**Kick-off: folding spraying drone, 30 L**

Spraying contractors work small, steep and scattered fields where a tractor can't go. They ask for a battery-powered, four-rotor spraying drone that folds, travels in a pickup and is put to work by one person.

Targets:
- 30 L of spray liquid, 30 kg.
- Folded, battery out: at most 1100 mm long, 800 mm wide and 850 mm high.
- At most 34 kg without battery, so that two people can lift it.
- At least 6 minutes of hover at full load, with a fifth of the charge left.
- At least 12 L/min of spray in all.
- Arms folded and opened without tools, by one person, with no hand force over 100 N. The aircraft must know if an arm isn't locked.
- The pilot must see how much liquid is left.
- It is hosed down daily and lives with pesticide and fertiliser. Electronics and connectors: IP67.

It must take the battery our customers already own: 14 cells, 51.8 V (58.8 V full), 30 Ah, up to 11.2 kg. The case is 290 x 86 mm in plan, with an upright groove in each short end; a ledge along one long side carries a hook and contacts that face down. It is changed after every flight, from above.

We plan 2000 aircraft a year. Factory cost without battery should stay under 3500 dollars, tooling spread over three years included.

We are assemblers of farm equipment. We have no aluminium welders and no composites shop, so the design mustn't depend on either.

## Design

**What the brief means in newtons**

Take-off mass is at most 30.5 + 11.2 + 30 = 71.7 kg, so each rotor lifts 17.9 kg, or 176 N. The controllers hold the motor to 3800 rpm at full throttle, against 2970 in a loaded hover. Thrust then rises to 175.6 x (3800 / 2970)² = 287 N. For a hard landing I take 860 N along each of four leg ends, about 5 g.

**1. Rotor size comes from the hover time**

A 1052 mm rotor sweeps 0.87 m². Its ideal hover power is 176 x √(176 / (2 x 1.2 x 0.87)) = 1.6 kW, and about 2.15 kW with real blades. With the motors' own losses, four rotors draw some 200 A, so four fifths of 30 Ah last 7.2 minutes. An 800 mm propeller needs 1.3 times the power and gives 5.5 minutes, which is too short.

**2. Arms that fold past each other**

Each arm is 674 mm from hinge to rotor, and the hinges are 526 mm apart along the frame.
- Folded in one plane, front and rear arms would collide.
- Folded straight down, they would hit the ground, as the frame's middle is only 472 mm up.

So all four fold beside the frame, the front arms back above its plane and the rear ones forward below it. The frame stands 11° nose-high and the hinges lean 8° forward, which puts 19° between arm and frame. Where the rear arm passes the front hinge, that gives 526 x sin 19° = 171 mm. The blades lie 110 mm above the tube's axis and the hinge pin's cap reaches 47 mm below the hinge's middle. With 11° alone there would be 100 mm, and they would hit. The same lean brings all four open rotors to within about 20 mm of one height.

Fixed propellers lose too. Laid along the folded arms they would make the aircraft nearly 1.9 m long, so the blades fold as well.

**3. A frame without welds**

Four 6061 box beams, 35 x 60 x 2, meet in die-cast A380 corners. Each corner is two halves with eight sleeved M4 bolts and two 8 mm spring pins. A welded frame would need skills we lack. At full throttle an arm brings 287 x 0.674 = 193 N m. If one beam took it all at its two sleeve holes, where the section modulus is 4.3 cm³, the stress would be 45 MPa.

Four castings serve all eight places, because a half turn about the frame's cross axis takes each from front to rear.

**4. Hinge and latch**

The arm turns on a hardened 8 mm pin in two lugs, whose bearing lengths are 68 mm apart. 193 N m makes 2.84 kN at each lug, or 57 MPa of shear. Bent over the 8 mm between the middles of lug and root cheek, the pin sees 2840 x 8 / 50.3 = 450 MPa; hardened 420 yields at some 1300.

A threaded collar would lock the arm, but it is slow and doesn't show whether it is tight. I choose a toggle of handle, stud and arm that stays connected. Handle 107, stud 82.1 and throw 25.08 mm give a hump of 0.18 mm past centre. A rubber pad, squeezed by 0.5 mm, keeps it loaded through wear.

The leaning hinge lets thrust turn the arm with 193 x sin 6.3° = 21 N m. On the front arms the motor's torque adds up to 17 N m, which makes 38. The pad's estimated 0.9 kN, 50 mm from the pin, holds 45 N m when new; what heat and creep leave of it is to be tested.

A magnet in the handle and a Hall switch in the tube report the lock. They are about 4 mm apart when the handle is home and 17 at dead centre; the switch works at 7.

**5. Arm tubes**

Bought carbon tubes, 50 x 47, come cut and drilled. At the root's end they see 287 x 0.559 = 160 N m, or 60 MPa. Aluminium of the same size would add about 0.7 kg over four arms.

**6. Motors and blades**

| Rotor axis | Value |
|---|---|
| Hover, full tank | 6.9 N m at 2970 rpm |
| Motor, rated / peak | 5 / 17 N m |
| Reducer | none, direct drive |
| Greatest thrust on two 6002 bearings | 287 N |

The motor runs over its rating until the tank is two thirds empty. A larger one costs mass and money on every flight, but a burnt-out motor drops the aircraft, so it must be rated for the loaded hover, its own added mass included. It must grow wider, not taller: the folded rear blades have at most 171 - 110 - 47 = 14 mm left under the front hinge's cap, less their thickness, pitch and roll.

Blades are moulded in PA6-GF30. Carbon lay-up is outside our trade and our cost. Each 155 g blade pulls with about 0.155 x 0.213 x 311² = 3.2 kN in hover and 5.2 at 3800 rpm, which a moulded-in 7075 plate hands to a hardened bush. Disc springs press the root with an estimated 220 N, so it turns at about 1 N m: it stays folded by friction and opens by spin.

**7. Tank in the middle, battery behind**

The tank's belly is centred 40 mm ahead of the frame's middle. A full load therefore tips the aircraft by only 12 N m, and emptying hardly changes its trim. A battery on top would block the filling lids. Behind the tank it drops between two guides onto a socket on the rear beam.

The tank is rotationally moulded HDPE, 4 mm thick: at 2000 a year a blow mould is hard to pay back. It snaps onto three weighing modules, which tell the pilot what is left.

**8. Liquid**

Two 8 L/min pumps hang on one cross manifold under the outlet. At 0.5 bar each needs 7 W of hydraulic power and has a 30 W motor. A suction filter and a clear bowl come out downward, once a 60 mm ball valve above the manifold has shut off the tank. Without it a clogged filter would keep the tank from being pumped empty, and spill pesticide on whoever opens it. About 0.3 L below the valve still runs out, into a jug. The valve leaves 110 - 60 = 50 mm above the ground when the filter is drawn out. Each pump feeds one atomiser under a rear motor, through one channel of the flow meter, a 10 mm hose inside the arm and a check valve.

**9. Power and signals**

The rear board splits the battery's current to four motors and fuses the smaller branches. The front board serves flight electronics and sensors. Both are potted. The flight controller has two fused feeds, one through each side beam, and shares neither with the spray system. The front motors' leads run in conduits in the side beams; all motor leads pass round the hinge pin into the tubes. A phase plug lets motor and controller come off separately.

**Making, at 2000 a year**
- Beams, crossbars: sawn, drilled in jigs, anodised.
- Corners, roots, handles, leg mounts, motor bases and bells, atomiser stems: die-cast with draft, machined only at fits and holes.
- Motor clamps and controller saddles: sawn from one extrusion.
- Propeller clamps and straps: milled 7075.
- Legs: bent 6061 tube.
- Covers, blades, clips, guides, trays, lids, unions: injection moulded, walls mostly about 2.5 mm.
- Hinge and latch pins, studs, blade bushes: hardened 420 stainless.
- Seals and pads: EPDM, cut from sheet or profile; the socket's cap is moulded.
- Bought: motor parts, controllers, pumps, valves, atomisers, sensors, radios, connectors, tubes.

**Assembly**
1. Set rivet nuts, lay conduits and leads, pin and bolt the frame in a jig.
2. Fit potted boards, deck, modules, guides, socket, clips.
3. Fit legs and crossbars; level and tighten.
4. Build the arms on the bench, hang them, set each latch stud.
5. Pass the cables through, then add the slit seals.
6. Fit atomisers and covers, press on the tank, connect it.
7. Fit the propellers last.

For service the upper covers come off once their side buttons are pressed, the tank pulls off its buttons, and fuses pull out under the rear cover.

**Check against the brief**
- 30 L and 30 kg: the thrust and landing loads include the 30 kg; both to be tested, once the fatigue of castings, beams and tubes and the legs' bending are worked out. The tank's volume is still to be taken from the model.
- Folded size: met as drawn, 979 x 720 x 752 mm against 1100 x 800 x 850.
- Mass: 30.5 kg as drawn; whether the five changes below fit into the 3.5 kg left is to be weighed.
- Hover: 7.2 minutes estimated; if the changes use up the 34 kg, take-off mass is 75.2 kg and 7.2 x (71.7 / 75.2)^1.5 = 6.7 minutes remain; to be tested, with motor temperature.
- Spray: pumps rated 16 L/min; flow through hoses and valves to be tested.
- Hand force: about 35 N at the handle; 260 N at the clip is 85 N at the rotor. Estimates, to be tested.
- Lock report: built in for the handle, still missing for its second catch; switching point to be tested.
- Liquid left: the weighing modules report it; accuracy in flight to be tested.
- Battery: it drops in from above, its 290 mm fit between guides 306 mm apart, and its 58.8 V stay just under the socket's 60 V. Guides, catch bar and socket must still be matched to its grooves, hook and contacts, whose sizes we lack.
- IP67: boards, modules and plugs are potted or sealed; to be tested, above all at the battery socket, which has no seal of its own and so misses IP67: a rubber cap covers it for hosing down, but it still needs a rubber lip that the battery presses shut, to be tried on our customers' own, and sealed lead joints underneath. The covers only shed water.
- Pesticide and fertiliser: resistance not shown. PC-ABS covers, EPDM seals and 420 pins must be soaked in our customers' mixtures, and changed where they crack, swell or rust.
- Cost: not costed; parts, labour and tooling, spread over 6000 aircraft, must be priced before release. Shared castings, moulded blades, the rotational mould and the sawn clamps serve it.
- No aluminium welding or composite lay-up in house: met; only plastics are welded, on the tank.

Weak spots, all still open:
- The latch has no second catch, only its sensor. If it opens in flight the aircraft falls, so the handle needs a spring catch, released by hand, and the sensor may report the lock only once that has caught.
- Blade flutter is estimated from 3900 rpm, close above the 3800 reached, and larger motors would turn faster. A broken blade can kill, so the controllers cap the speed at 3800 rpm, and the blades must be stiffened until flutter keeps the usual fifth away, at 1.2 x 3800 = 4560 rpm, and be spun warm and moist to prove it.
- Motor clamps have no key and are levelled by hand. One that slips tilts its rotor, so a pin must lock each to its tube once it is level.

**What keeps a full tank on the ground**

Second catch, stiffer blades, larger motors, clamp pins and socket seal aren't yet in the model that follows. All five hold up its release.

design.py (build123d, millimetres) builds the pieces and their assembly, and ends with product, the parts list, where each made piece names the folder of its shop programs. Its other words: bodies: what moves as one, the first standing still; joins: how the copies of a body hold; joints: a tree, each at 0 in the pose drawn; stops: copies that meet at the end of a range; loops: pins that close a linkage; cables: drawn only; order: each copy with the way it comes from, and how far; show: about six seconds of the product at work; carries: the load of its use; yearly: how many are made in a year; spec: the ratings, loads, sizes and flows of such a product; drives: what moves each axis; tools: tool points with their payload; balances: it walks, flies, swims or balances. Part 1 of 5:

FILE: design.py
"""Folding 30 L spraying quadcopter, arms and blades folded, battery out. x to the right, y to the nose, z up."""
import functools
import math
from collections import namedtuple

from build123d import *


# An outline is a list of corners, (x, y) or (x, y, radius); a "half" one is mirrored about x = 0.
DRAFT = 1
WALL = 2.5                       # moulded walls
GRIP = 0.1                       # what is pressed into plastics is this much over its hole

# Frame: four box beams that stand nose-high. Sizes of what is fixed to them are measured in the frame's own plane.
FRAME_Z, FRAME_PITCH = 472, 11
BEAM_W, BEAM_H, BEAM_WALL = 35, 60, 2            # wall
SIDE_X, SIDE_LENGTH = 173.5, 496
CROSS_Y, CROSS_LENGTH = 279.5, 292
BEAM_TOP, SIDE_IN, SIDE_OUT = BEAM_H / 2, SIDE_X - BEAM_W / 2, SIDE_X + BEAM_W / 2
CROSS_IN, CROSS_OUT = CROSS_Y - BEAM_W / 2, CROSS_Y + BEAM_W / 2

# Corner fittings, each cast in two halves that grip the beams
PLATE_T, PLATE_FLOOR = 8, 3.5
PLATE = [(149, 176, 4), (SIDE_OUT, 176, 4), (SIDE_OUT, 209), (200, 222), (200, 302), (102, 302, 4), (102, 258, 4), (149, 258, 30)]
PLATE_POCKETS = [[(153.5, 180.5, 3), (188.5, 180.5, 3), (188.5, 230, 3), (153.5, 230, 3)],       # a 7 mm socket fits round every nut
                 [(106, 263, 3), (141, 263, 3), (141, 297.5, 3), (106, 297.5, 3)],
                 [(159, 234, 2), (171, 234, 2), (171, 245, 3), (183, 247, 2), (183, 270, 2), (176, 273, 3), (176, 297.5, 2), (154, 297.5, 2), (154, 273, 3), (145, 269, 2), (146, 251, 2), (159, 245, 3)]]
SLEEVE_D, SLEEVE_BORE = 7, 4.5       # each corner bolt clamps through a sleeve in the beam
LINER, LINER_WALL, LINER_X = (11, 29, 482), 0.9, 173       # an oval conduit in each side beam, between the sleeves
LINER_BUSH_T, LINER_BUSH_Y, LINER_BUSH_NOTCH, LINER_GRIP = 4, 237, (10, 17.5), 0.4
SIDE_BOLTS = [(LINER_X + s * (LINER[0] + SLEEVE_D) / 2, y) for s in (-1, 1) for y in (190, 220)]
CROSS_BOLTS = [(x, CROSS_Y + y) for x in (112, 135) for y in (-8, 8)]
DOWELS, DOWEL_D, DOWEL_LENGTH = [(123.5, CROSS_Y), (163, 205)], 8, 70       # spring pins through both halves and each beam take the arm's moment in shear
MOUNT_AT, MOUNT_SCREWS = (165, 259), [(-12, -21), (12, -21), (-17.5, 19), (17.5, 19)]
SEAL_X, SEAL_T, SEAL_Y, SEAL_SINK, SEAL_GRIP, SEAL_SLIT, SEAL_SQUEEZE, SEAL_LIP = 186.5, 4, (250, 298), 2, 0.9, 1.5, 0.5, 0.5
SEAL_HOLES = [(291, -10, 6), (291, 1, 6), (281, -10, 4), (281, 1, 5), (293, 10, 3)]     # y, z, cable
RAMP_X = (191.5, 205)            # where the plate runs over into the hinge lug

# Arm hinges. Measured from the pin: u along the open arm, v toward the latch.
HINGE_X, HINGE_Y, HINGE_LEAN = 234, 263, 8       # lean
OPEN_ANGLE, SWING = 39, 128.5
PIN_D, PIN_LENGTH, PIN_PLAY, PIN_HEAD = 8, 78, 0.04, (13, 2)
PIN_SINK, PIN_THREAD, CAP_FLOOR, CAP_D, CAP_SINK = PIN_HEAD[1], (7.6, 9.2), 6, 16, 13.44       # the head lies flush, so that the tapped end stands out under the lug, in a cap
LUG_IN, LUG_OUT, SPACER_T, SPACER_PLAY = 31, PIN_LENGTH / 2, 1, 0.1
LUG = [(-70, -13), (36, -13, 8), (54, -2, 6), (86, -2, 3), (86, 28, 6), (76, 75, 8.5), (31, 39, 6), (-70, 39)]
LUG_POCKETS = [[(-4, 24, 2), (46, 24, 2), (46, 35, 2), (3, 35, 2)], [(-16, 11.5, 2), (46, 11.5, 2), (46, 20.5, 2), (-8, 20.5, 2)],
               [(11, -9, 2), (35, -9, 2), (46, -2, 2), (46, 8, 2), (11, 8, 2)],
               [(50, 29, 2), (65, 29, 2), (62, 43, 2), (50, 39, 2)], [(68.5, 29, 2), (81, 29, 2), (78, 41, 2), (66, 40, 2)]]
LUG_BLOCK, LUG_BLOCK_H = [(55, 0.5, 2), (85, 0.5, 2), (85, 25.5, 2), (55, 25.5, 2)], 4       # raised, and hollow underneath
LUG_FLUTE, LUG_FLUTE_DEPTH = [(-33, -9, 1.5), (-11, -9, 2), (-11, 8, 2), (-19, 8, 2)], 1       # shallow, where the lug bends most
STOP_V, STOP_U, STOP_T, STOP_REACH, STOP_DRAFT = 42, (44, 57), 5, 27, 0.5
STOP_PAD, STOP_SQUEEZE = (12, 36, 3), 0.5
STOP_FACE = STOP_V - 0.2
STOP_WALL = STOP_FACE + STOP_PAD[2] - STOP_SQUEEZE

# Latch: handle, stud and arm make a toggle that goes past centre by 0.18 mm. Locked, the stop pad loads its stud with 1 kN: the handle shuts with 35 N and opens with 30.
HANDLE_AT, LONG_PIN_AT, HANDLE_REACH, PAST_CENTRE = (71, 51), (96, 53), 107, 6
HANDLE_W, EYE_R, SLOT_W, LONG_PIN, SHORT_PIN, STUD_AF, STUD_THREAD = 17, 8, 8.4, 23, 17, 6, 12
PIN_FLAT = 3
HANDLE = [(-8, -8, 7.5), (9, -8, 7.5), (10.5, 11, 8), (39.5, 11, 8), (44, -3.5, 4), (96, -5, 12), (102, -8, 8), (113, -8, 8), (119, -4, 3), (131, -4, 1.5), (132.5, 12, 5), (156, 12, 1.5),
          (156, 16, 1.5), (130, 16, 8), (119, 8, 8), (97, 8, 30), (64, 13, 40), (39, 25, 25), (5, 25, 14), (-8, 6, 7)]
HANDLE_FLUTES = [[(-1, 9, 0.6), (7.5, 8, 1), (11.5, 15.5, 5), (50, 15.5, 0.8), (37, 21, 10), (7.5, 21, 7)], [(119, 2, 1), (128.5, 2, 1), (129.5, 11.5, 1)]]
HANDLE_CHANNEL = [(30, -10), (128.5, -10), (116.5, -0.5), (116, 20), (81.3, 20), (81, 6, 2), (36, 11), (30, 11)]
MAGNET, MAGNET_AT = (6, 3), (126, -4)       # in the handle's heel
SENSOR_ALONG, SENSOR_HOLE, SENSOR_HEAD, SENSOR_DEPTH = HANDLE_AT[0] + MAGNET_AT[0], 15, (19, 1.5), 5       # in the tube's side, under the shut handle's heel

# Arms
TUBE_D, TUBE_WALL, TUBE_V, TUBE_START, ARM_LENGTH, TUBE_PAST = 50, 1.5, 13, 56, 674, 52       # wall
BOND = 0.1
ROOT_H, ROOT_GAP, ROOT_D, ROOT_BARREL, ROOT_COLLAR, ROOT_PASSAGE = LUG_IN - SPACER_T - SPACER_PLAY, 22, 57, (18, 115), (60, 95), 45
ROOT_HEAD = [(-15, -15, 13), (36, -15, 6), (49, 2, 8), (49, 22, 8), (34, STOP_V - 1, 5), (2, STOP_V - 1, 6), (-15, 14, 12)]
ROOT_POCKETS = [[(5, 12, 2), (14.5, 8, 2), (14.5, 35, 2), (4, 35, 2), (-9, 13, 2)],
                [(21.5, -11.5, 2), (34, -11.5, 3), (45, 3, 3), (45, 11, 2), (21.5, 11, 2)], [(21.5, 14.5, 2), (45, 14.5, 2), (45, 21, 3), (32, 37, 2), (21.5, 37, 2)]]
ROOT_BOLT, ROOT_BOLT_GRIP, ROOT_RIBS, ROOT_RIB_D = (74, -7), 49, (90, 102), 62
ROOT_FLAT, ROOT_FLAT_Z = [(55, 7, 2), (58, 3, 2), (86, 3, 2), (86, 23, 2), (58, 23, 2), (55, 19, 2)], 29
EAR_POCKETS, EAR_POCKET_DEPTH = [[(86, 42.5, 1), (93.5, 42.5, 1), (86.5, 49, 0.8)], [(98.5, 42.5, 1), (106.5, 42.5, 0.8), (104.8, 49, 0.8)]], 2
CLIP_ALONG, CLIP_W, CLIP_SCREW_Y, CLIP_FOOT = 220, 30, 21, (27, 16, 4)
CLIP_JAW, PAD_W, PAD_BUMP = 32, 28, 2.3

# Motor sets, measured from the tube's axis under the rotor: x outward along the tube.
MOTOR_ROLL = 6.3                 # levels the rotor across the open arm; it is set with a spirit level before the clamp is tightened
CLAMP_WALL, CLAMP_TOP, CLAMP_HALF, CLAMP_EAR, CLAMP_SLIT, CLAMP_BOTTOM, CLAMP_SCREW_Z = 3.5, 33, 39, 8, 2, -43, -34
CLAMP_LENGTH, CLAMP_SCREWS = 100, (-34, 0, 34)
SADDLE_X, SADDLE_LENGTH, SADDLE_SCREWS = -183, 54, (-14, 14)
SEAT_SCREWS, SEAT_T = [(x, y) for x in (-18, 18) for y in (-33, 33)], 4
FEED_D, FEED_SLEEVE, HOSE_HOLE = 30, (27, 15), (-78, 25)       # cable ways in the tube; the sleeve's bore passes the largest plug, 26.3 across its corners
MOTOR_D, BASE_D, BASE_FLOOR = 120, 104, 3
LEAD_D, LEAD_Y, LEAD_Z, LEAD_PINCH = 6, (-6.5, 0, 6.5), CLAMP_TOP + BASE_FLOOR + 3, 0.3       # the phase leads lie on a tongue of the base, under a clamp
TONGUE_R, TONGUE_HALF, LEAD_CLAMP_X, LEAD_CLAMP_Z, LEAD_SCREWS = 75, 19, (-71, -55), (LEAD_Z + 1, LEAD_Z + 4.7), [(-66.5, s * 14.5) for s in (1, -1)]
STATOR_D, STATOR_H, STATOR_BORE, STATOR_Z, AIR_GAP = 111, 18, 70, 52, 0.4      # bore
COIL_Z, COIL_ROOM, BASE_THREAD = STATOR_Z - 2.8, 1.7, (9.5, 12)       # the winding's underside, the air between it and the base's screw bosses, and their thread and hole
BEARING, BEARING_Z, BEARING_SEAT = (15, 32, 9), (39, 65), 31.98       # 6002 in an N7 seat
HUB_D, HUB_TOP = 39, BEARING_Z[1] + BEARING[2]
RING_Z, RING_WALL, BELL_TOP, BELL_T, BELL_SPIGOT, VENTS = (46, 79), 2, 91, 3, 5, 12
BELL_HOLE = (25, 4)              # distance from the shaft, diameter
SHAFT_HEAD, SHAFT_PRESS, SHAFT_FOOT, STOCK = (20, 3), 0.04, BEARING_Z[0] + 0.5, 0.6
BEARING_SPACER = (15.2, 19, BEARING_Z[1] - BEARING_Z[0] - BEARING[2])
PROP_D, BLADE_X, BLADE_EYE, BLADE_ROOT_T, WASHER_T = 1052, 40, 30, 12, 1
HUB_T, HUB_HALF, HUB_SCREWS, STRAP_T, STRAP_HALF = 12, 19, [(x, y) for x in (-13, 13) for y in (-13, 13)], 10, 11
BUSH_D, BUSH_BORE, BUSH_SEATS, STRAP_GAP = 10, 6.2, (2.5, 6), 1       # seats in clamp and strap, and the room over the upper washer, of which a thick, moist stack takes 0.7
BUSH_LENGTH = sum(BUSH_SEATS) + BLADE_ROOT_T + 2 * WASHER_T + STRAP_GAP
SPRING, SPRINGS, SPRING_SEAT, SPRING_BITE = (10.2, 20, 0.5), 4, (20.6, 2.3), 0.3       # disc springs DIN 2093 C 20, each 1.15 high when free, stacked alternately in a recess of the strap
SPRING_H = (STRAP_GAP + SPRING_SEAT[1] + SPRING_BITE) / SPRINGS
BLADE_Z = BELL_TOP + HUB_T + WASHER_T + BLADE_ROOT_T / 2
STRAP_Z = BLADE_Z + BLADE_ROOT_T / 2 + WASHER_T + STRAP_GAP
BLADE_LENGTH = PROP_D / 2 - BLADE_X
# Blade rows: distance from the bolt, leading edge, trailing edge, pitch angle, thickness
BLADE = [(17, 9, -20, 7, 5), (53, 16, -36, 14, 6), (88, 24, -50, 17, 6), (135, 29, -55, 17, 6), (193, 26, -48, 14, 6), (262, 17, -37, 11, 5.8),
         (338, 9, -29, 8.5, 5.2), (406, 5, -25, 7, 4), (452, 3.8, -22.7, 6.4, 2.8), (BLADE_LENGTH, 3, -21, 6, 2.2)]       # flutter is estimated from 3900 rpm, too close above full throttle: still to be stiffened
EYE_T, EYE_SKIN, EYE_KEYS, EYE_PIN, EYE_KEY_D, EYE_MOUTH = 4, 3, [(13.5, -5), (13.5, 5)], (26, 0), 5, 13       # the plate in each blade's root
AEROFOIL = [(0, 0.5, 0), (0.2, 1.55, 0.9), (0.6, 0.72, 1.7), (1, 0, 0)]       # behind the nose: share of the chord, of the thickness and of the camber
BLADE_NOSE, BLADE_TAIL = 0.3, 1       # the rounded nose's length, as a share of the thickness; the trailing edge's thickness
BLADE_TONGUE, BLADE_CAMBER, BLADE_OVERRUN = 43, 0.035, (119, 153)       # how far the outer and the inner blade can swing on past straight
BLADE_FOLD = {1: (1.6, 4.6), -1: (1.8, 4.4)}       # front, rear: how far the outer and the inner blade lie out from the arm
ESC_X, ESC_HALF, ESC_TOP = (SADDLE_X - 59, SADDLE_X + 58), 28, 63
# The stator's leads end in a right-angle plug, which is pushed down into a socket on a step in the controller's end
PHASE_PLUG, PHASE_NOSE, PHASE_KEY, PHASE_PLAY, PHASE_PIN, PHASE_Y = (26, 36, 14), (13, 34, 10), 3, 0.1, 6, (-11, 0, 11)
PHASE_X, PHASE_Z, PHASE_STEP, PHASE_EAR, PHASE_SCREWS = ESC_X[1] - 17, CLAMP_TOP + 13, 28, (13, 52, 4), (-22.5, 22.5)
LEAD_BOW = [(ESC_X[1] + 6, PHASE_Z + PHASE_PLUG[2] / 2), (-98.5, 65), (-82.5, LEAD_Z)]       # x, z: slack by which the plug comes out with the motor in its place

# Atomisers under the rear motors
STEM_D, STEM_LENGTH, STEM_FLANGE, STEM_SCREWS = 22, 100, (23, 16, 6), [(x, y) for x in (-17, 17) for y in (-4.5, 4.5)]
STEM_ROOT, STEM_SHOULDER, STEM_WALL, STEM_EDGE = 26.5, 25, 3, 0.5
MODULE_BORE_DEPTH, MODULE_SLIT = 24, 1.5       # the atomiser's socket is 22 H8, and slit to its floor
MODULE_D, MODULE_TOP, MODULE_H, MODULE_SOCKET, DISC_D, DISC_RIBS = 54, CLAMP_BOTTOM - STEM_LENGTH + 16, 98, 16, 76, 18
DISC_Z = MODULE_TOP - MODULE_H - 3
DISC_SEAT, DISC_HUB, SPINDLE_FLATS = 6, 9, 5       # the shaft's depth in the disc, the hub's length and the shaft's width across its two flats
STEM_BOLT, STEM_BOLT_GRIP, INLET, VALVE_THREAD, VALVE_H = STEM_LENGTH - MODULE_SOCKET / 2, 33.5, (-38, 3, MODULE_TOP - 40), (12, 1.5, 8), 28

# Landing gear
LEG_D, LEG_WALL, LEG_BEND, LEG_LEAN, FOOT_D, FOOT_BORE, FOOT_LENGTH = 30, 1.5, 75, 11, 40, 29.6, 44
MOUNT_FLANGE = [(23.5, 25, 5), (18, -28, 5)]
MOUNT_T, MOUNT_BOSS, MOUNT_DEPTH, LEG_SHORT, LEG_DROP = 5, 13, 64, 8, 105
MOUNT_BORE, MOUNT_SLIT = LEG_D + 0.1, 48       # the largest drawn tube slides into the bore, and the slit closes on the smallest
BAR_LENGTH, TEE_SHORT, TEE_REACH, TEE_HALF, TEE_WALL, TEE_BOLTS = {1: 351, -1: 322}, 39, 72, 25, 3, (-23, 57)
LEG_X = {end: length / 2 + TEE_SHORT for end, length in BAR_LENGTH.items()}
LEG_BOW = [(245, 548, FOOT_D / 2), (LEG_X[1], 319, FOOT_D / 2), (LEG_X[1], 220, 138), (LEG_X[-1], -82, 138), (LEG_X[-1], -181, FOOT_D / 2), (215, -398, FOOT_D / 2)]

# Covers
NOSE_HALF = [(61, 489, 8), (191, 418, 14), (206, 384, 20), (206, 156, 3), (76, 249, 6)]
NOSE_BASE, NOSE_RIM, NOSE_CREASE, NOSE_SLOPE = 540, 572, (71, 61), 22
NOSE_CROWN = [(140, 685), (249, 690), (370, 677), (500, 632)]
NOSE_EDGE = [(140, 540), (200, 552), (214, NOSE_RIM), (520, NOSE_RIM)]
NOSE_DISH, DISH_DEPTH = [(136, 120), (260, 120), (260, 408), (136, 294, 22)], 12
BUMP_AT, BUMP_D, BUMP_TOP = (163, 263), (52, 35), 676
CATCH_HALF, CATCH_TILT, CATCH_SCREWS = [(43, 249, 1), (30, 271, 5)], 3, [(-21, 260), (21, 260)]
TAIL_HALF = [(44, -287, 4), (69, -263, 6), (149, -263, 30), (149, -153, 4), (206, -153, 4), (206, -368, 14), (190, -389, 14), (88, -426, 10), (71, -443, 5)]
TAIL_RIM, TAIL_NOTCH = BEAM_TOP + PLATE_T, (-312, -212, 57)
TAIL_SECTION = [(41, 98, 6), (48, 95, 6), (71, 95, 8), (120, 85, 6), (126, 87, 6), (190, 80, 8), (215, 44), (215, 0)]
COVER_LAP, COVER_PLAY, TUB_BAND, TUB_KNEE = 16, 0.3, 6.5, 16.5
PIP_D, PIP_BITE = 12, (2, 2, 1)       # catches: right, left, end
CHIN_BACK, CHIN_FLOOR, TUB_SLOPE = 310, 480, 24
TRAY_BACK, TAIL_FLOOR, TUB_SCREWS, TUB_SCREW_Y, TUB_TONGUE = -314, -44, (-70, 70), CROSS_Y + 8, 92
TUB_RIBS, TUB_RIB_T = (-16, 0, 16), 2.4

# Tank
TANK_WALL, TANK_R, TANK_BLEND, TANK_Y = 4, 9, 3, 27       # wall; TANK_Y is the middle of necks and outlet
TANK_HALF = [(75, 243), (186, 160), (202, TANK_Y), (200, -105), (174, -130), (112, -140)]
TANK_TOP, TANK_CREASE, TANK_SLOPE, TANK_BAND, TANK_CHAMFER = 693, 70, 17, 33, 26
TANK_BREAK, TANK_FALLS = -75, (22, 12)       # behind the break the top falls away in a scoop, which widens between the shoulders
BELLY_X, BELLY_Y, BELLY_FLOOR, SUMP = 144, (-98, 178), 342, (42, -50, 80)
NECK_AT, NECK_TILT, NECK, NECK_R, NECK_EDGE, MOUTH = (127.5, TANK_Y, 728), 8, (120, 200), 34, 6, (100, 180)
STRAINER, STRAINER_SLOTS = (114, 194, 125), 17
LID, LID_TOP, LID_SEAT, LID_GROOVE, LID_GROOVE_X = (134, 214), 14, 8.4, (32, 163, 6), 24
LID_PIN, CATCH_PIN, LID_PIN_D, CATCH_W, KNUCKLE_R = (-114, 6), (113, 6), 3, 30, 5
LID_KNUCKLES, COLLAR_KNUCKLES, COLLAR_SKIRT, KEEPER_Y = (-26, -9, 9, 26), (-17.5, 0, 17.5), 16, CATCH_PIN[0]
COLLAR_T, KEEPER_T, KEEPER_WINGS, KEEPER_RIBS = 4.5, 4, (23, 35), (-26, -13, -4.5, 4.5, 13, 26)       # gussets tie the keeper to the collar's top
LID_OPEN, CATCH_OPEN, CATCH_OVER, LID_GASKET_T = 110, 50, 197, 5
LID_SHOULDER, LID_DIMPLE = [(27, -105.5), (27, -116), (32, -115), (49, -99), (38, -103.5)], (0, 95)
COLLAR_PLAY, BREATHER_Z, PLUG_D = 1.2, -30, 12
CELL_SIZE, CELL_H, CELL_SCREWS, CELL_EAR, BUTTON_D, BUTTON_R = (44, 52, 16), 30, (-20, 20), 9.5, 24, 20
SEAT_FLOOR, SEAT_DEPTH, SEAT_SHIFT = 3, 9, -3
HOOK_W, HOOK_T, HOOK_BITE, HOOK_Z, HOOK_LENGTH = 7.6, 2.4, 0.8, -8.4, 11.5
SIDE_CELL_Y, FRONT_CELL, BRACKET_T, BRACKET_W, BRACKET_SCREWS = -70, (222, 12), 4, 60, [(-18, -10), (18, -10)]

# Plumbing under the tank
UNION_D, UNION_PITCH, UNION_THREAD, PORT_REACH, PORT_BORE, CROSS_D = 52, 2, 13, 50, 43, 40
STUB_D, STUB_LENGTH, STUB_FLANGE, STUB_CONE = 36, 26, (49, 3), 2.3
GASKET, GASKET_T, GASKET_GROOVE = (42, 2), 1.6, 2.5       # an O-ring, squeezed by 20 % in a groove that it fills to 79 %
SPIGOT, KEY_W, SPRUE_D, STUB_GROOVE, PUMP_RING = (38, GASKET[0], 4), 3, 4.4, (9.5, 12, 0.7), (35, 2, 4.5)
NUT_D, NUT_H, NUT_LIP, NUT_RIBS, PUMP_D, PUMP_LENGTH = 60, 20, 3, 20, 70, 76
STUB_END = PORT_REACH + GASKET_T + STUB_LENGTH
STUB_TIP, FILTER_D, FILTER_WINDOW = STUB_D - 0.1, 27, (13, 76)
SHUT_H, SHUT_BORE = 60, 25       # the tank valve, which sets the manifold so much lower
MANIFOLD_Z = BELLY_FLOOR + STUB_CONE - STUB_END - SHUT_H
METER_Z, METER, METER_PORT, METER_SCREWS = 416, (90, 62, 26), 14, [(x, z) for x in (-32, 32) for z in (-37, 37)]
HOSE_D, HOSE_X, HOSE_KNEE, HOSE_LANE = 10, SIDE_OUT + 7, (-178, 6), (24, 12.5)       # beside the beam, and in the root
HOSE_CLIP_ALONG, HOSE_CLIP_REACH, HOSE_CLIP_W, HOSE_CLIP_T = 27, 12, 12, 1.2
JUNCTION_Z, JUNCTION_SCREWS, GAUGE_Y, INSERT = 508, [(-44, 0), (44, 0)], -26, (6, 15, 9, 1)
GAUGE_THREAD, GAUGE_HOLE, GAUGE_AF, GAUGE_NUT, GAUGE_RING, GAUGE_GROOVE = (16, 1.5, 14), 16.5, 27, (22, 6), (18, 2.5), (3.3, 1.9)       # the ring is squeezed by 24 %, and fills 78 %

# Electrics
VOLTS, FULL_VOLTS = 51.8, 58.8
BOARD, BOARD_R, BOARD_T, BOARD_SCREWS, TRAY_STAND, TRAY_H = (188, 50), 3, 2.4, [(x, y) for x in (-87, 0, 87) for y in (-18.5, 18.5)], 8, 16
CHIMNEY_D, CHIMNEY_PLAY, RESIN_TOP = 6.4, 0.6, 15
POWER_X, POWER_Y, POWER_PINS, POWER_HOLE, BATTERY_HOLE = (-54, -22, 22, 54), -8, 11, 4.6, 8
BATTERY_X, BATTERY_Y, BATTERY_LEAD_Z, BATTERY_LEAD_D = 15, 15, 57, 10
BATTERY_LUG, BATTERY_LEAD_H, BOOT_WALL, BOOT_NECK = (15, 18), 13, 2, 14       # the lead enters the lug's side, so high over the board
FUSES = [(71, 0, 0), (-71, 0, 180), (-87, 0, 270), (38, -1.5, 90), (-38, -1.5, 90)]       # x, y and the way to the fused pin: both atomisers, the tank, both flight feeds
FUSE_HOLDER, FUSE_PINS, FUSE_HOLE, FUSE_BODY, FUSE_BLADE, FUSE_SEAT = (18, 9, 13), 8.1, 2.2, (10.9, 3.8, 8.8), (2.8, 0.8, 7.5), 11       # mini blade fuses, ISO 8820-3 type F
FUSE_NECK = (4, 1.2, 0.3)        # height, step and bead
SOCKETS = {-1: {"nozzle": (71, 14), "feed": (57, 16), "motor": (44, 16), "arm": (31, 16), "link": (72, -14), "radar": (87, -3), "tank": (-71, -15)},       # x and z on the frame
           1: {"motor": (75, 15), "arm": (62, 15), "link": (73, -15), "feed": (57, -15), "scale": (44, -15), "front scale": (-30, -15), "radar": (14, -15), "camera": (29, -15),
               "RTK": (-48, 15), "Flight": (-27, 15), "flight power": (-13, 15), "throttle": (13, 15), "Receiver": (28, 15)}}
PAIRED = ("nozzle", "motor", "arm", "scale", "feed")       # one on each side
SPRAY_PLUGS = [(s * SOCKETS[-1]["nozzle"][0], SOCKETS[-1]["nozzle"][1]) for s in (1, -1)] + [SOCKETS[-1]["tank"]]
SPRAY_PINS = [(0, -4.5, 2.2), (0, 1.5, 2.2), (-3, 6, 1.2), (3, 6, 1.2)]       # x, y, hole: plus, minus and the bus
ARM_PLUG, ARM_PLUG_AT, ARM_PLUG_SCREWS, ARM_PLUG_EAR = (56, 15, 28), [(62, 343), (-62, 356)], (-33, 33), 2.5
TANK_PLUG, TANK_PLUG_THREAD = (14, 32), (12, 1, 8)
DECK, DECK_T, DECK_SCREWS = (100, 264, 372), 4, [(x, 272) for x in (-80, -28, 28, 80)]
MODULES, MODULE_Y, MODULE_LENGTH = {"RTK": (-68, 58, 27), "Flight": (-13, 50, 22), "Receiver": (55, 84, 27)}, 326, 84     # x, width, height
THROTTLE_X = 1                   # where the throttle cable leaves the flight controller
MODULE_EAR, SCALE_PORT, TANK_PORT, GROMMET = 16.5, -24, -116, (16, 12, 21, 2)       # hole, bore, flange and its thickness
AERIAL_Y, AERIAL_SCREW, RADAR, RADAR_SCREWS, RADAR_Y = 150, 12, (110, 24, 58), (-40, 40), {1: 392, -1: -362}
RADAR_SEAT, RADAR_HOLE = (116, 30, 4), 16       # the rear one is sunk into the pitched tray, so that it looks level
CAMERA_Z, CAMERA_SCREWS, CAMERA_BOSS, CAMERA_REACH, CAMERA_LEAD, CAMERA_GROMMET = 499, (-7, 7), 7.5, 19, -25, (18, 3, 23, 2)       # its hole passes the plug
GUIDE_Y, GUIDE_H, GUIDE_SCREWS, GUIDE_DROP = (-238, -100), 40, (-231, -160, -107), 5
GUIDE_NOSES = [[(-224, 0), (-208, 27), (-207, 41, 3), (-182, 41, 3), (-181, 27), (-167, 0)], [(-153, 0), (-146, 24, 3), (-135, 24, 3), (-114, 0)]]
SOCKET_TOWER, SOCKET_Z, SOCKET_SCREWS, SOCKET_Y, SOCKET_FOOT = (55, -270, -243), 486, (-45, 45), -261, [(x, -283) for x in (-86, -58, 58, 86)]
SOCKET_TOP, CATCH_BAR, CATCH_BAR_AT, CHEEK_X, SOCKET_LUG = 3.5, (10, 64), (-274, 69), 32, (34, 5, 20)
SOCKET_RIM, SOCKET_CAP = (82, 18, 7), (7, 19.6, 2)       # the cap's edge clears the socket's screws, its roof the blades; wall

PITCH = {3: 0.5, 4: 0.7, 6: 1}
CLEAR = {3: 3.4, 4: 4.5, 6: 6.6}
RIVET_NUT = {3: (5, 5.9, 9, 3.7), 4: (6, 6.9, 10.5, 4.5)}       # hole, head, length, thread at the far end
sin, cos, tan = (lambda a, f=f: f(math.radians(a)) for f in (math.sin, math.cos, math.tan))

# Places. Corners count as the motors do: front right, front left, rear left, rear right.
HERE, FLIP = Location(), Rot(180, 0, 0)
ALONG_X, ALONG_Y = Location(Plane.YZ), Location(Plane.XZ)      # outlines in (y, z), raised toward +x; in (x, z), raised toward -y
CORNERS, SIDES = [(1, 1), (-1, 1), (-1, -1), (1, -1)], (1, -1)
FRAME = Pos(0, 0, FRAME_Z) * Rot(FRAME_PITCH, 0, 0)
LUG_TILT = FRAME_PITCH + HINGE_LEAN
OPEN = Rot(0, 0, OPEN_ANGLE)
TURNED = [HERE, Rot(0, 180, 0), Rot(0, 0, 180), FLIP]
UPRIGHT = [HERE, FLIP, HERE, FLIP]
HINGE = [FRAME * Pos(sx * HINGE_X, sy * HINGE_Y, 0) * Rot(-LUG_TILT, 0, 0) * turn for (sx, sy), turn in zip(CORNERS, TURNED)]
FOLDED = OPEN * Rot(0, 0, -SWING)
ARM = [hinge * FOLDED for hinge in HINGE]
MOTOR = [arm * Pos(ARM_LENGTH, TUBE_V, 0) * up * Rot(sx * MOTOR_ROLL, 0, 0) for arm, up, (sx, sy) in zip(ARM, UPRIGHT, CORNERS)]
HUB = [motor * Rot(0, 0, sx * sy * 90) for motor, (sx, sy) in zip(MOTOR, CORNERS)]       # x across the arm, to the outer blade
NECKS = [Pos(s * NECK_AT[0], *NECK_AT[1:]) * Rot(0, s * NECK_TILT, 0) for s in SIDES]
MANIFOLD = Pos(0, TANK_Y, MANIFOLD_Z)
PORTS = [MANIFOLD * turn for turn in (HERE, Rot(0, 90, 0), Rot(0, -90, 0), FLIP)]        # tank valve, right pump, left pump, bowl
UNIONS = [MANIFOLD * Pos(0, 0, SHUT_H), *PORTS[1:], PORTS[0]]        # tank, both pumps, bowl, tank valve


def point(place, *xyz):
    return (place * Pos(*xyz)).position


def way(place, *xyz):
    return (point(place, *xyz) - place.position).normalized()


THROW = math.dist(HANDLE_AT, LONG_PIN_AT)
STUD_REACH = math.hypot(HANDLE_REACH * cos(PAST_CENTRE) - THROW, HANDLE_REACH * sin(PAST_CENTRE))


def latch():
    """Handle and stud with the arm folded, measured from the hinge."""
    a, d = point(OPEN, *HANDLE_AT, 0), point(FOLDED, *LONG_PIN_AT, 0)
    span = (d - a).length
    handle = math.degrees(math.atan2(d.Y - a.Y, d.X - a.X) + math.acos((HANDLE_REACH**2 + span**2 - STUD_REACH**2) / (2 * HANDLE_REACH * span)))
    c = a + Vector(cos(handle), sin(handle)) * HANDLE_REACH
    stud = math.degrees(math.atan2(c.Y - d.Y, c.X - d.X))
    return Pos(a) * Rot(0, 0, handle), Pos(d) * Rot(0, 0, stud), stud - handle


HANDLE_PLACE, STUD_PLACE, KNEE = latch()


# ---------------------------------------------------------------- features
def whole(half):
    return [*half, *((-c[0], *c[1:]) for c in half[::-1])]


def rect(w, h, r=0, x=0, y=0):
    return [(x + i * w / 2, y + j * h / 2, r) for i, j in ((1, 1), (-1, 1), (-1, -1), (1, -1))]


def span(x0, x1, y0, y1, r=0):
    return rect(abs(x1 - x0), abs(y1 - y0), r, (x0 + x1) / 2, (y0 + y1) / 2)


def outline(corners, inset=0):
    """The sketch of an outline, moved in by inset."""
    spots = [Vector(c[0], c[1]) for c in corners]
    hand = math.copysign(1, sum(p.cross(q).Z for p, q in zip(spots, spots[1:] + spots[:1])))
    runs = []
    for corner, before, p, after in zip(corners, spots[-1:] + spots[:-1], spots, spots[1:] + spots[:1]):
        a, b = (p - before).normalized(), (after - p).normalized()
        p += Vector(-a.Y - b.Y, a.X + b.X) * (hand * inset / (1 + a.dot(b)))
        if len(corner) < 3 or not corner[2]:
            runs.append([p])
            continue
        r, half = max(corner[2] - math.copysign(1, a.cross(b).Z * hand) * inset, 0.3), a.get_angle(b) / 2
        runs.append([p - a * r * tan(half), p + (b - a).normalized() * r * (1 / cos(half) - 1), p + b * r * tan(half)])
    edges = []
    for run, following in zip(runs, runs[1:] + runs[:1]):
        edges += [Edge.make_three_point_arc(*run)] if len(run) == 3 else []
        edges += [Edge.make_line(run[-1], following[0])] if (following[0] - run[-1]).length > 1e-6 else []
    return Face(Wire(edges))


def pad(corners, z0, z1, draft=DRAFT, at=HERE, inset=0, lean=0, mode=Mode.ADD):
    """An outline at z0, raised or sunk to z1; it narrows by the draft, and may lean toward y."""
    foot = at * Pos(0, 0, z0) * outline(corners, inset)
    if not draft and not lean:
        return extrude(foot, z1 - z0, dir=way(at, 0, 0, 1), mode=mode)
    return loft([foot, at * Pos(0, (z1 - z0) * tan(lean), z1) * outline(corners, inset + abs(z1 - z0) * tan(draft))], ruled=True, mode=mode)


def twin_pad(corners, z, draft=DRAFT, at=HERE, inset=0, mode=Mode.ADD):
    """An outline on a parting at z = 0, raised by z to both sides."""
    return loft([at * Pos(0, 0, h) * outline(corners, inset + abs(h) * tan(draft)) for h in (-z, 0, z)], ruled=True, mode=mode)


def turned(profile, at=HERE, mode=Mode.ADD):
    """A profile of (radius, z) revolved about z."""
    return revolve(at * ALONG_Y * outline(profile), Axis(at.position, way(at, 0, 0, 1)), mode=mode)


def peg(d, z0, z1, draft=0, at=HERE, mode=Mode.ADD):
    return turned([(0, z0), (d / 2, z0), (d / 2 - abs(z1 - z0) * tan(draft), z1), (0, z1)], at, mode)


def ring(bore, d, z0, z1, at=HERE, mode=Mode.ADD):
    return turned(span(bore / 2, d / 2, z0, z1), at, mode)


def facet(through, normal, inset=0):
    """Cuts away what lies beyond a plane."""
    normal = Vector(normal).normalized()
    split(bisect_by=Plane(Vector(through) - normal * inset, z_dir=normal), keep=Keep.BOTTOM)


def round_about(count, start=0):
    return [Rot(0, 0, start + 360 * k / count) for k in range(count)]


CUT, KEEP, ASIDE = Mode.SUBTRACT, Mode.INTERSECT, Mode.PRIVATE
Drilling = namedtuple("Drilling", "at along d depth thread reamed sink", defaults=[0])


def drilled(place, d, depth, reamed=False):
    """A hole that starts at place and runs down its -z."""
    return Drilling(place.position, way(place, 0, 0, -1), d, depth, 0, reamed)


def tapped(place, d, thread, depth=None):
    """A thread that starts at place and runs down its -z; blind if the drill's depth is given."""
    return Drilling(place.position, way(place, 0, 0, -1), d, depth or thread, thread, False)


def riveted(place, d):
    """The countersunk hole in a beam's wall for a rivet nut."""
    return drilled(place, RIVET_NUT[d][0], BEAM_WALL)._replace(sink=RIVET_NUT[d][1])


def drill(holes):
    tools = []
    for hole in holes:
        r, core = hole.d / 2, (hole.d - (PITCH[hole.d] if hole.thread else 0)) / 2
        step = [(r, hole.thread), (core, hole.thread)] if 0 < hole.thread < hole.depth else []
        core = core if step else r
        mouth = [(hole.sink / 2, -1), (hole.sink / 2, 0), (r, hole.sink / 2 - r)] if hole.sink else [(r, -1)]
        profile = [(0, -1), *mouth, *step, (core, hole.depth), (0, hole.depth + core * tan(31))]
        tools.append(turned(profile, Location(Plane(hole.at, z_dir=hole.along)), ASIDE))
    add(tools, mode=CUT)


def threads(holes):
    return [{"male": False, "d": h.d, "pitch": PITCH[h.d], "from": tuple(h.at), "to": tuple(h.at + h.along * h.thread)} for h in holes if h.thread]


def thread(male, d, pitch, place, z0, z1):
    return {"male": male, "d": d, "pitch": pitch, "from": tuple(point(place, 0, 0, z0)), "to": tuple(point(place, 0, 0, z1))}


def facing(at, normal):
    return Location(Plane(Vector(at), z_dir=Vector(normal)))


# ---------------------------------------------------------------- covers
def nose_roof(sink):
    """What lies under the front cover's roof: a crowned middle band, and a facet that falls away to each side."""
    (y0, z0), *_, (y1, z1) = NOSE_CROWN
    toe = (NOSE_CREASE[0] - NOSE_CREASE[1]) / (NOSE_HALF[0][1] - NOSE_HALF[-1][1])

    def crown(x, drop):
        line = Edge.make_spline([Vector(x, y, z - drop(y)) for y, z in NOSE_CROWN])
        return Face(Wire([line, *Wire.make_polygon([line @ 1, (x, y1, 300), (x, y0, 300), line @ 0], close=False).edges()]))

    with BuildPart() as roof:
        extrude(crown(-220, lambda y: sink), 440, dir=(1, 0, 0))
        for s in SIDES:
            lift = lambda y: (230 + NOSE_CREASE[0] - toe * (y - NOSE_HALF[-1][1])) * tan(NOSE_SLOPE)
            extrude(crown(-230 * s, lambda y: sink / cos(NOSE_SLOPE) - lift(y)), 500, dir=(s * cos(NOSE_SLOPE), 0, -sin(NOSE_SLOPE)), mode=KEEP)
    return roof.part


NOSE_CATCH = Pos(0, CATCH_HALF[0][1], NOSE_CROWN[1][1] - 0.2) * Rot(-CATCH_TILT, 0, 0) * Pos(0, -CATCH_HALF[0][1], 0)
DISH = Pos(*BUMP_AT, NOSE_CROWN[1][1] - (BUMP_AT[0] - NOSE_CREASE[0]) * tan(NOSE_SLOPE) - DISH_DEPTH) * Rot(-4, NOSE_SLOPE - 2, 0)


@functools.cache
def nose_body(wall):
    """The front cover as a solid, or the room inside it."""
    with BuildPart() as body:
        pad(whole(NOSE_HALF), NOSE_BASE - wall - 5, 720, inset=wall)
        add(nose_roof(wall), mode=KEEP)
        facet(NOSE_CATCH.position, way(NOSE_CATCH, 0, 0, 1), wall)
        for s in SIDES:
            facet((s * 205, 300, 606), (s * cos(22), 0.035, sin(22)), wall)
        floor = [((c[0] - BUMP_AT[0]) / cos(NOSE_SLOPE), c[1] - BUMP_AT[1], *c[2:]) for c in NOSE_DISH]
        dish = pad(floor, -wall, 40, draft=-38, at=DISH, inset=-wall * tan(26), mode=ASIDE)
        add([dish, dish.mirror(Plane.YZ)], mode=CUT)
        taper = (BUMP_D[0] - BUMP_D[1]) / 2 / (BUMP_TOP - DISH.position.Z)
        for s in SIDES:
            turned([(0, 618), (BUMP_D[1] / 2 + taper * (BUMP_TOP - 618) - wall, 618), (BUMP_D[1] / 2 - wall + taper * wall, BUMP_TOP - wall, 5 - wall), (0, BUMP_TOP - wall)], Pos(s * BUMP_AT[0], BUMP_AT[1]))
    return body.part


def under_nose(lift=0):
    return pad([*((y, z + lift) for y, z in NOSE_EDGE), (NOSE_EDGE[-1][0], 480), (NOSE_EDGE[0][0], 480)], -300, 300, 0, ALONG_X, mode=ASIDE)


def pips(half, z, base, side_y, inset):
    """Where the catches of a lower cover meet the skirt of the upper one: both sides, and the end."""
    inset += (z - base) * tan(DRAFT)
    x, y = max(c[0] for c in half), max((c[1] for c in half), key=abs)
    return [*(facing((s * (x - inset), side_y, z), (s, 0, 0)) for s in SIDES), facing((0, y - math.copysign(inset, y), z), (0, y, 0))]


PIP_Z = {1: NOSE_RIM + COVER_LAP - TUB_BAND, -1: TAIL_RIM + COVER_LAP - TUB_BAND}
NOSE_PIPS = functools.partial(pips, NOSE_HALF, PIP_Z[1], NOSE_BASE - 5, 342)
TAIL_PIPS = functools.partial(pips, TAIL_HALF, PIP_Z[-1], TAIL_RIM - 5, -340)


NOSE_SPRUE = (0, CATCH_SCREWS[0][1], NOSE_CROWN[1][1] + 0.5)       # a pip under the grip, where the sprue is cut off


def nose_holes():
    return [*(drilled(p, PIP_D + 0.3, WALL + 0.5) for p in NOSE_PIPS(0)), *(drilled(NOSE_CATCH * Pos(x, y, 0), CLEAR[3], WALL + 1) for x, y in CATCH_SCREWS)]


def make_front_cover(moulded=False):
    with BuildPart() as cover:
        add(nose_body(0))
        add(nose_body(WALL), mode=CUT)
        add(under_nose(), mode=CUT)
        peg(7, -3, 0, DRAFT, Pos(NOSE_SPRUE))
        if not moulded:
            drill(nose_holes())
    return cover.part


def make_cover_grip():
    """The black plate at the back of the front cover, by which it is carried."""
    with BuildPart() as grip:
        pad(whole(CATCH_HALF), 0, 9, draft=10)
        pad(whole(CATCH_HALF), 0, 7, draft=10, inset=2, mode=CUT)
        for x, y in CATCH_SCREWS:
            peg(6.4, 7.5, 0, DRAFT, Pos(x, y))
            peg(2.3, 0, 7.5, 0.5, Pos(x, y), CUT)
    return grip.part


@functools.cache
def tail_body(wall):
    """The rear cover as a solid, or the room inside it."""
    with BuildPart() as body:
        pad(whole(TAIL_HALF), TAIL_RIM - 5 - wall, 110, inset=wall)
        pad(whole(TAIL_SECTION), 100, 500, 0, ALONG_Y, inset=wall, mode=KEEP)
        facet((0, TAIL_HALF[-1][1], 62), (0, -0.74, 0.68), wall)
        facet((0, TAIL_HALF[3][1], 60), (0, 0.6, 0.8), wall)
        for s in SIDES:
            facet((s * 190, -389, 58), (s * 0.33, -0.74, 0.59), wall)
    return body.part


def tail_notches():
    """Room for the hinge lugs and the battery leads."""
    y0, y1, top = TAIL_NOTCH
    lugs = [pad([(y0 - 2, 20), (y1 + 2, 20), (y1 - 3, 46, 4), (y0 + 2, top, 4)], s * 196, s * 215, 0, ALONG_X, mode=ASIDE) for s in SIDES]
    return [*lugs, pad([(-31, 20), (31, 20), (28, 66, 5), (-28, 66, 5)], 280, 296, 0, ALONG_Y, mode=ASIDE)]


def tail_holes():
    return [drilled(p, PIP_D + 0.3, WALL + 0.5) for p in TAIL_PIPS(0)]


def make_rear_cover(moulded=False):
    with BuildPart() as cover:
        add(tail_body(0))
        add(tail_body(WALL), mode=CUT)
        facet((0, 0, TAIL_RIM), (0, 0, -1))
        add(tail_notches(), mode=CUT)
        if not moulded:
            drill(tail_holes())
    return cover.part


Tub = namedtuple("Tub", "half inset parting floor back pips beam")
TUBS = {1: Tub([*NOSE_HALF[:3], (206, 200)], (PIP_Z[1] - NOSE_BASE + 5) * tan(DRAFT), PIP_Z[1], CHIN_FLOOR, CHIN_BACK, NOSE_PIPS, FRAME),
        -1: Tub([(206, -200), *TAIL_HALF[5:]], (PIP_Z[-1] - TAIL_RIM + 5) * tan(DRAFT), PIP_Z[-1], TAIL_FLOOR, TRAY_BACK, TAIL_PIPS, HERE)}


@functools.cache
def tub_body(end, wall):
    """A lower cover as a solid, or the room inside it: a band that fits inside the upper cover, and walls that slope in to the floor."""
    tub = TUBS[end]
    corners, inset, knee = whole(tub.half), tub.inset + WALL + COVER_PLAY + wall, tub.parting - TUB_KNEE
    with BuildPart() as body:
        pad(corners, tub.parting, tub.floor + wall, inset=inset)
        pad(corners, tub.parting, tub.parting + TUB_BAND + wall, draft=DRAFT if not wall else -DRAFT, inset=inset)
        x, y = max(c[0] for c in corners) - inset + wall, max(end * c[1] for c in corners) - inset + wall
        facet((0, end * y, knee), (0, end * cos(TUB_SLOPE), -sin(TUB_SLOPE)), wall)
        for s in SIDES:
            facet((s * x, 0, knee), (s * cos(TUB_SLOPE), 0, -sin(TUB_SLOPE)), wall)
            facet((s * 188, 414 if end > 0 else -385, knee), (s * 0.4, end * 0.8, -0.44), wall)
    return body.part


def tub_screws(end):
    """Where a lower cover is screwed up to its cross beam."""
    return [TUBS[end].beam * Pos(x, end * TUB_SCREW_Y, -BEAM_TOP) * FLIP for x in TUB_SCREWS]


CAMERA_FACE = facing((0, NOSE_HALF[0][1] - TUBS[1].inset - WALL - COVER_PLAY - (PIP_Z[1] - TUB_KNEE - CAMERA_Z) * tan(TUB_SLOPE), CAMERA_Z), (0, cos(TUB_SLOPE), -sin(TUB_SLOPE)))
CAMERA_FACE = Location(Plane(CAMERA_FACE.position, x_dir=(1, 0, 0), z_dir=way(CAMERA_FACE, 0, 0, 1)))


RADAR_SEATS = {1: Pos(0, RADAR_Y[1], CHIN_FLOOR), -1: Pos(0, RADAR_Y[-1], TAIL_FLOOR + RADAR_SEAT[1] / 2 * tan(FRAME_PITCH) + 0.5) * Rot(-FRAME_PITCH, 0, 0)}


def radar_wedge(wall):
    """The hollow under the rear tray in which its radar sits, or the hump that this makes inside."""
    with BuildPart(mode=ASIDE) as wedge:
        pad(rect(*RADAR_SEAT, 0, RADAR_Y[-1]), TAIL_FLOOR, TAIL_FLOOR + 12, 3, inset=-wall)
        facet(RADAR_SEATS[-1].position, way(RADAR_SEATS[-1], 0, 0, 1), -wall)
    return wedge.part

def tub_holes(end):
    holes = [drilled(p * FLIP, CLEAR[4], 4) for p in tub_screws(end)]
    holes += [drilled(RADAR_SEATS[end] * Pos(x, 0, WALL), d, WALL + 0.5) for x, d in (*((x, CLEAR[4]) for x in RADAR_SCREWS), (0, RADAR_HOLE))]
    return holes + [drilled(CAMERA_FACE * Pos(x, y, 0), d, WALL + 0.5) for x, y, d in (*((x, 0, CLEAR[3]) for x in CAMERA_SCREWS), (0, CAMERA_LEAD, CAMERA_GROMMET[0])) if end > 0]


def tub_bosses(end, inset, mode=Mode.ADD):
    """Dimples in the floor's tongue that reach up to the cross beam."""
    for place in tub_screws(end):
        with BuildPart() as boss:
            peg(19 - 2 * inset, TUBS[end].floor - inset, place.position.Z + 4, 4, Pos(place.position.X, point(place, 0, 0, 9).Y))
            facet(place.position, way(place, 0, 0, -1), inset)
        yield boss.part


def tub_ribs(end):
    """They bear on the cross beam on both sides of the screws, run on into the end wall, and carry the overhang of both covers."""
    tub = TUBS[end]
    beam, crest = tub_screws(end)[0], point(tub.beam, 0, end * (CROSS_OUT + 20), -BEAM_TOP)
    for x in (x + rib for x in TUB_SCREWS for rib in TUB_RIBS):
        with BuildPart() as rib:
            pad(span(x - TUB_RIB_T / 2, x + TUB_RIB_T / 2, end * (CROSS_IN + 5), end * NOSE_HALF[0][1]), tub.floor + WALL - 1, crest.Z + 1, 0.5)
            facet(beam.position, way(beam, 0, 0, -1))
            add(tub_body(end, WALL / 2), mode=KEEP)
        yield rib.part


def cover_catch(place, bite):
    """A button whose upper half is a ramp right down to the wall, so that the upper cover is pushed on over it. Two thumbs press the side ones in; the cover then tips off the end one."""
    out, up, crest = way(place, 0, 0, 1), Vector(0, 0, 1), point(place, 0, 0, bite)
    with BuildPart() as catch:
        peg(PIP_D, -1.5, bite + 1, at=place)
        facet(crest, out * PIP_D / 2 + up * (bite + COVER_PLAY + 0.3))
        facet(crest, out - up * tan(2 * DRAFT))
    return catch.part


def make_lower_cover(end, moulded=False):
    """Front (1) or rear (-1) lower cover"""
    tub = TUBS[end]
    with BuildPart() as cover:
        add(tub_body(end, 0))
        add(tub_body(end, WALL), mode=CUT)
        facet((0, tub.back, tub.parting + TUB_BAND), (0, -end, tan(DRAFT)))
        pad(span(-TUB_TONGUE, TUB_TONGUE, end * (CROSS_IN + 4), tub.back + end * 4, 3), tub.floor + WALL, tub.floor, 0)
        add([*tub_bosses(end, 0), *tub_ribs(end)])
        add(list(tub_bosses(end, WALL)), mode=CUT)
        if end < 0:
            add(radar_wedge(WALL))
            add(radar_wedge(0), mode=CUT)
        add([cover_catch(place, bite) for place, bite in zip(tub.pips(WALL), PIP_BITE)])
        if not moulded:
            drill(tub_holes(end))
    return cover.part


# ---------------------------------------------------------------- tank
CELLS = [FRAME * Pos(0, FRONT_CELL[0], FRONT_CELL[1]) * Rot(0, 0, 90), *(FRAME * Pos(s * SIDE_X, SIDE_CELL_Y, BEAM_TOP) for s in SIDES)]
SEATS = [Pos(point(cell, 0, 0, CELL_H - BUTTON_R)) * Rot(lean * DRAFT, 0, 0) * Pos(0, SEAT_SHIFT, BUTTON_R) for cell, lean in zip(CELLS, (1, -1, -1))]


def sides_of(half):
    """The upright facets of a half outline that runs clockwise."""
    return [((*a, 0), (a[1] - b[1], b[0] - a[0], 0)) for a, b in zip([(0, half[0][1]), *half], [*half, (0, half[-1][1])])]


def lump(facets, wall, r=TANK_R, once=()):
    """The body inside some facets (point, normal) and their mirror images, with all edges rounded. once: facets without a mirror image."""
    with BuildPart() as body:
        pad(rect(900, 900), 200, 900, 0)
        for (x, y, z), (i, j, k) in facets:
            for s in SIDES[:2 if i else 1]:
                facet((s * x, y, z), (s * i, j, k), r)
        for through, normal in once:
            facet(through, normal, r)
        offset(amount=r - wall, kind=Kind.ARC)
    return body.part


def both_ways(at, normal):
    """A facet that runs along y, with draft to each side of the tank's parting."""
    return [((at[0], TANK_Y, at[1]), (normal[0], s * tan(DRAFT), normal[1])) for s in SIDES]


@functools.cache
def tank_body(wall):
    """The tank as a solid, or the room inside it."""
    side_seat, front_seat = point(SEATS[1], 0, 0, SEAT_FLOOR), point(SEATS[0], 0, 0, SEAT_FLOOR)
    keel = side_seat.Z - (TANK_Y - side_seat.Y) * tan(DRAFT)
    (nose_x, nose_y), (cheek_x, cheek_y) = TANK_HALF[:2]
    cheek = Vector(nose_y - cheek_y, cheek_x - nose_x).normalized()
    scoop, shoulders = ([((0, TANK_BREAK, TANK_TOP - 2), (0, -sin(fall), cos(fall)))] for fall in TANK_FALLS)
    top = sides_of(TANK_HALF) + both_ways((0, TANK_TOP), (0, 1)) + both_ways((TANK_CREASE, TANK_TOP), (sin(TANK_SLOPE), cos(TANK_SLOPE)))
    top += [((0, nose_y - TANK_CHAMFER, TANK_TOP - 3), (0, 1, 1.2)), ((nose_x, nose_y, TANK_TOP - 30), (cheek.X - 0.3 * cheek.Y**2 + 0.36, cheek.Y + 0.02, 1))]
    top += [(tuple(side_seat), (0, -sin(DRAFT), -cos(DRAFT))), ((0, TANK_Y, keel), (0, sin(15), -cos(15)))]
    band = both_ways((0, TANK_TOP + 3), (0, 1)) + both_ways((TANK_BAND, TANK_TOP + 3), (sin(35), cos(35)))
    band += [((0, nose_y - 36, TANK_TOP), (0, 1, 1.6)), ((0, -72, TANK_TOP + 1), (0, -sin(35), cos(35))), ((0, 0, TANK_TOP - 24), (0, 0, -1))]
    belly = both_ways((BELLY_X, 0), (1, 0)) + both_ways((0, BELLY_FLOOR), (0, -1)) + both_ways((SUMP[0], BELLY_FLOOR), (sin(14), -cos(14)))
    belly += [((0, BELLY_Y[0], 0), (0, -1, 0)), ((0, BELLY_Y[1], 0), (0, 1, 0)), ((BELLY_X - 32, BELLY_Y[1], 0), (1, 1, 0)), ((0, 0, 610), (0, 0, 1))]
    belly += [((0, SUMP[1], BELLY_FLOOR), (0, -sin(25), -cos(25))), ((0, SUMP[2], BELLY_FLOOR), (0, sin(20), -cos(20)))]
    foot = [((44, 200, 0), (1, 0.1, 0)), ((0, nose_y - 2, 0), (0, 1, 0)), ((0, 120, 0), (0, -1, 0)), ((0, 0, 610), (0, 0, 1)), (tuple(front_seat), (0, sin(DRAFT), -cos(DRAFT)))]
    notch = [((0, -118, 0), (0, 1, 0)), ((27, -118, 0), (1, 0.45, 0)), ((0, -200, 0), (0, -1, 0)), ((0, -118, 652), (0, 0.1, -1)), ((0, 0, 760), (0, 0, 1))]
    with BuildPart() as neck:
        pad(rect(*NECK, NECK_R), -110, -wall, 0, inset=wall)
        fillet(neck.faces().sort_by(Axis.Z)[-1].edges(), NECK_EDGE - wall)
    shoulder = lump([*top, *shoulders, ((0, TANK_BREAK + 25, 0), (0, 1, 0)), ((0, 0, TANK_TOP - 80), (0, 0, -1))], wall, once=[((TANK_CREASE, TANK_BREAK, TANK_TOP - 2), (-1, -1, 1.4))])
    with BuildPart() as body:
        add(lump(top + scoop, wall))
        for part in (lump(band, wall, 6), lump(belly, wall, 14), *(place * neck.part for place in NECKS), lump(foot, wall)):
            before = body.part
            add(part)
            fillet(new_edges(before, part, combined=body.part), TANK_BLEND + 0.75 * wall)
        before, part = body.part, lump(notch, -wall, 6)
        add(part, mode=CUT)
        fillet(new_edges(before, part, combined=body.part), TANK_BLEND + TANK_WALL - wall)
        add([shoulder, shoulder.mirror(Plane.YZ)])
    return body.part


TANK_BACK = Pos(0, BELLY_Y[0], 0) * ALONG_Y
INSERTS = [*(TANK_BACK * Pos(x, METER_Z + z) for x, z in METER_SCREWS), *(TANK_BACK * Pos(x, JUNCTION_Z + z) for x, z in JUNCTION_SCREWS)]
GAUGE = Pos(0, TANK_Y, BELLY_FLOOR) * Rot(-DRAFT, 0, 0) * Pos(0, GAUGE_Y - TANK_Y, 0) * FLIP
BREATHERS = [neck * Pos(0, -NECK[1] / 2, BREATHER_Z) * ALONG_Y for neck in NECKS]


def tank_holes():
    outlet = drilled(Pos(0, TANK_Y, BELLY_FLOOR) * FLIP, 31, TANK_WALL + 2)._replace(sink=STUB_TIP)
    return [*(drilled(place, INSERT[0] - GRIP, TANK_WALL + 1) for place in INSERTS), *(drilled(place, PLUG_D - GRIP, TANK_WALL + 1) for place in BREATHERS), drilled(GAUGE, GAUGE_HOLE, TANK_WALL + 1), outlet]


def make_tank():
    with BuildPart() as tank:
        add(tank_body(0))
        add(tank_body(TANK_WALL), mode=CUT)
        for place in NECKS:
            pad(rect(*MOUTH, NECK_R - 10), 1, -TANK_WALL - 1, 0, place, mode=CUT)
        drill(tank_holes())
    return tank.part


HOOK_TIP, HOOK_ROOT = (BUTTON_D - 1) / 2 - HOOK_BITE, BUTTON_D / 2 + 0.5
HOOK_FACE = [(HOOK_TIP, HOOK_Z), (HOOK_ROOT, HOOK_Z + HOOK_ROOT - HOOK_TIP), (HOOK_ROOT + 0.2, SEAT_FLOOR)]


def hook_slice(profile):
    """A profile of (x, z) as wide as a seat's hook, on both sides."""
    with BuildPart() as piece:
        pad(profile, -HOOK_W, HOOK_W, 0, ALONG_Y)
        pad(rect(3 * BUTTON_D, HOOK_W), -HOOK_LENGTH, SEAT_FLOOR, -DRAFT, mode=KEEP)
    return [piece.part, piece.part.mirror(Plane.YZ)]


def seat_windows():
    return hook_slice([*HOOK_FACE, (HOOK_TIP - 0.3, SEAT_FLOOR)])


def make_tank_seat():
    """A cup, welded under the tank in a jig, that sits over the button of a weighing module. Two hooks catch under the button's head, and let go at a pull of 70 N"""
    r = BUTTON_D / 2
    with BuildPart() as seat:
        turned([(0, 0), (r + 0.5, 0), (r + 0.8, 1.5 - SEAT_DEPTH), (r + 2, -SEAT_DEPTH), (r + 3.6, -SEAT_DEPTH), (r + 4, SEAT_FLOOR), (0, SEAT_FLOOR)])
        pad(rect(3 * BUTTON_D, HOOK_W + 4), 0, -HOOK_LENGTH, -DRAFT, mode=CUT)
        add(hook_slice([*HOOK_FACE, (HOOK_ROOT + HOOK_T + 0.3, SEAT_FLOOR), (HOOK_ROOT + HOOK_T, -HOOK_LENGTH), (HOOK_ROOT + 0.1, -HOOK_LENGTH), (HOOK_TIP + 0.05, HOOK_Z - 0.4)]))
        add(seat_windows(), mode=CUT)
    return seat.part


def hinge_holes(pin, reach, d):
    """Drilled from both ends."""
    return [drilled(Pos(s * reach, *pin) * Rot(0, s * 90, 0), d, reach) for s in SIDES]


def collar_holes():
    return hinge_holes(LID_PIN, COLLAR_KNUCKLES[-1] + 3, LID_PIN_D + 0.2)


def collar_brackets():
    """Inside, behind each gusset and knuckle; they clear the neck's edge."""
    brackets = []
    for s, row in ((1, KEEPER_RIBS), (-1, (-26, *COLLAR_KNUCKLES, 26))):
        for x in row:
            with BuildPart(mode=ASIDE) as bracket:
                pad(span(x - 1.5, x + 1.5, s * (NECK[1] / 2 - NECK_EDGE), s * (NECK[1] / 2 + 2)), 0.5, -NECK_EDGE)
                facet((0, s * (NECK[1] / 2 - 2), 0), (0, -s, -1))
            brackets.append(bracket.part)
    return brackets
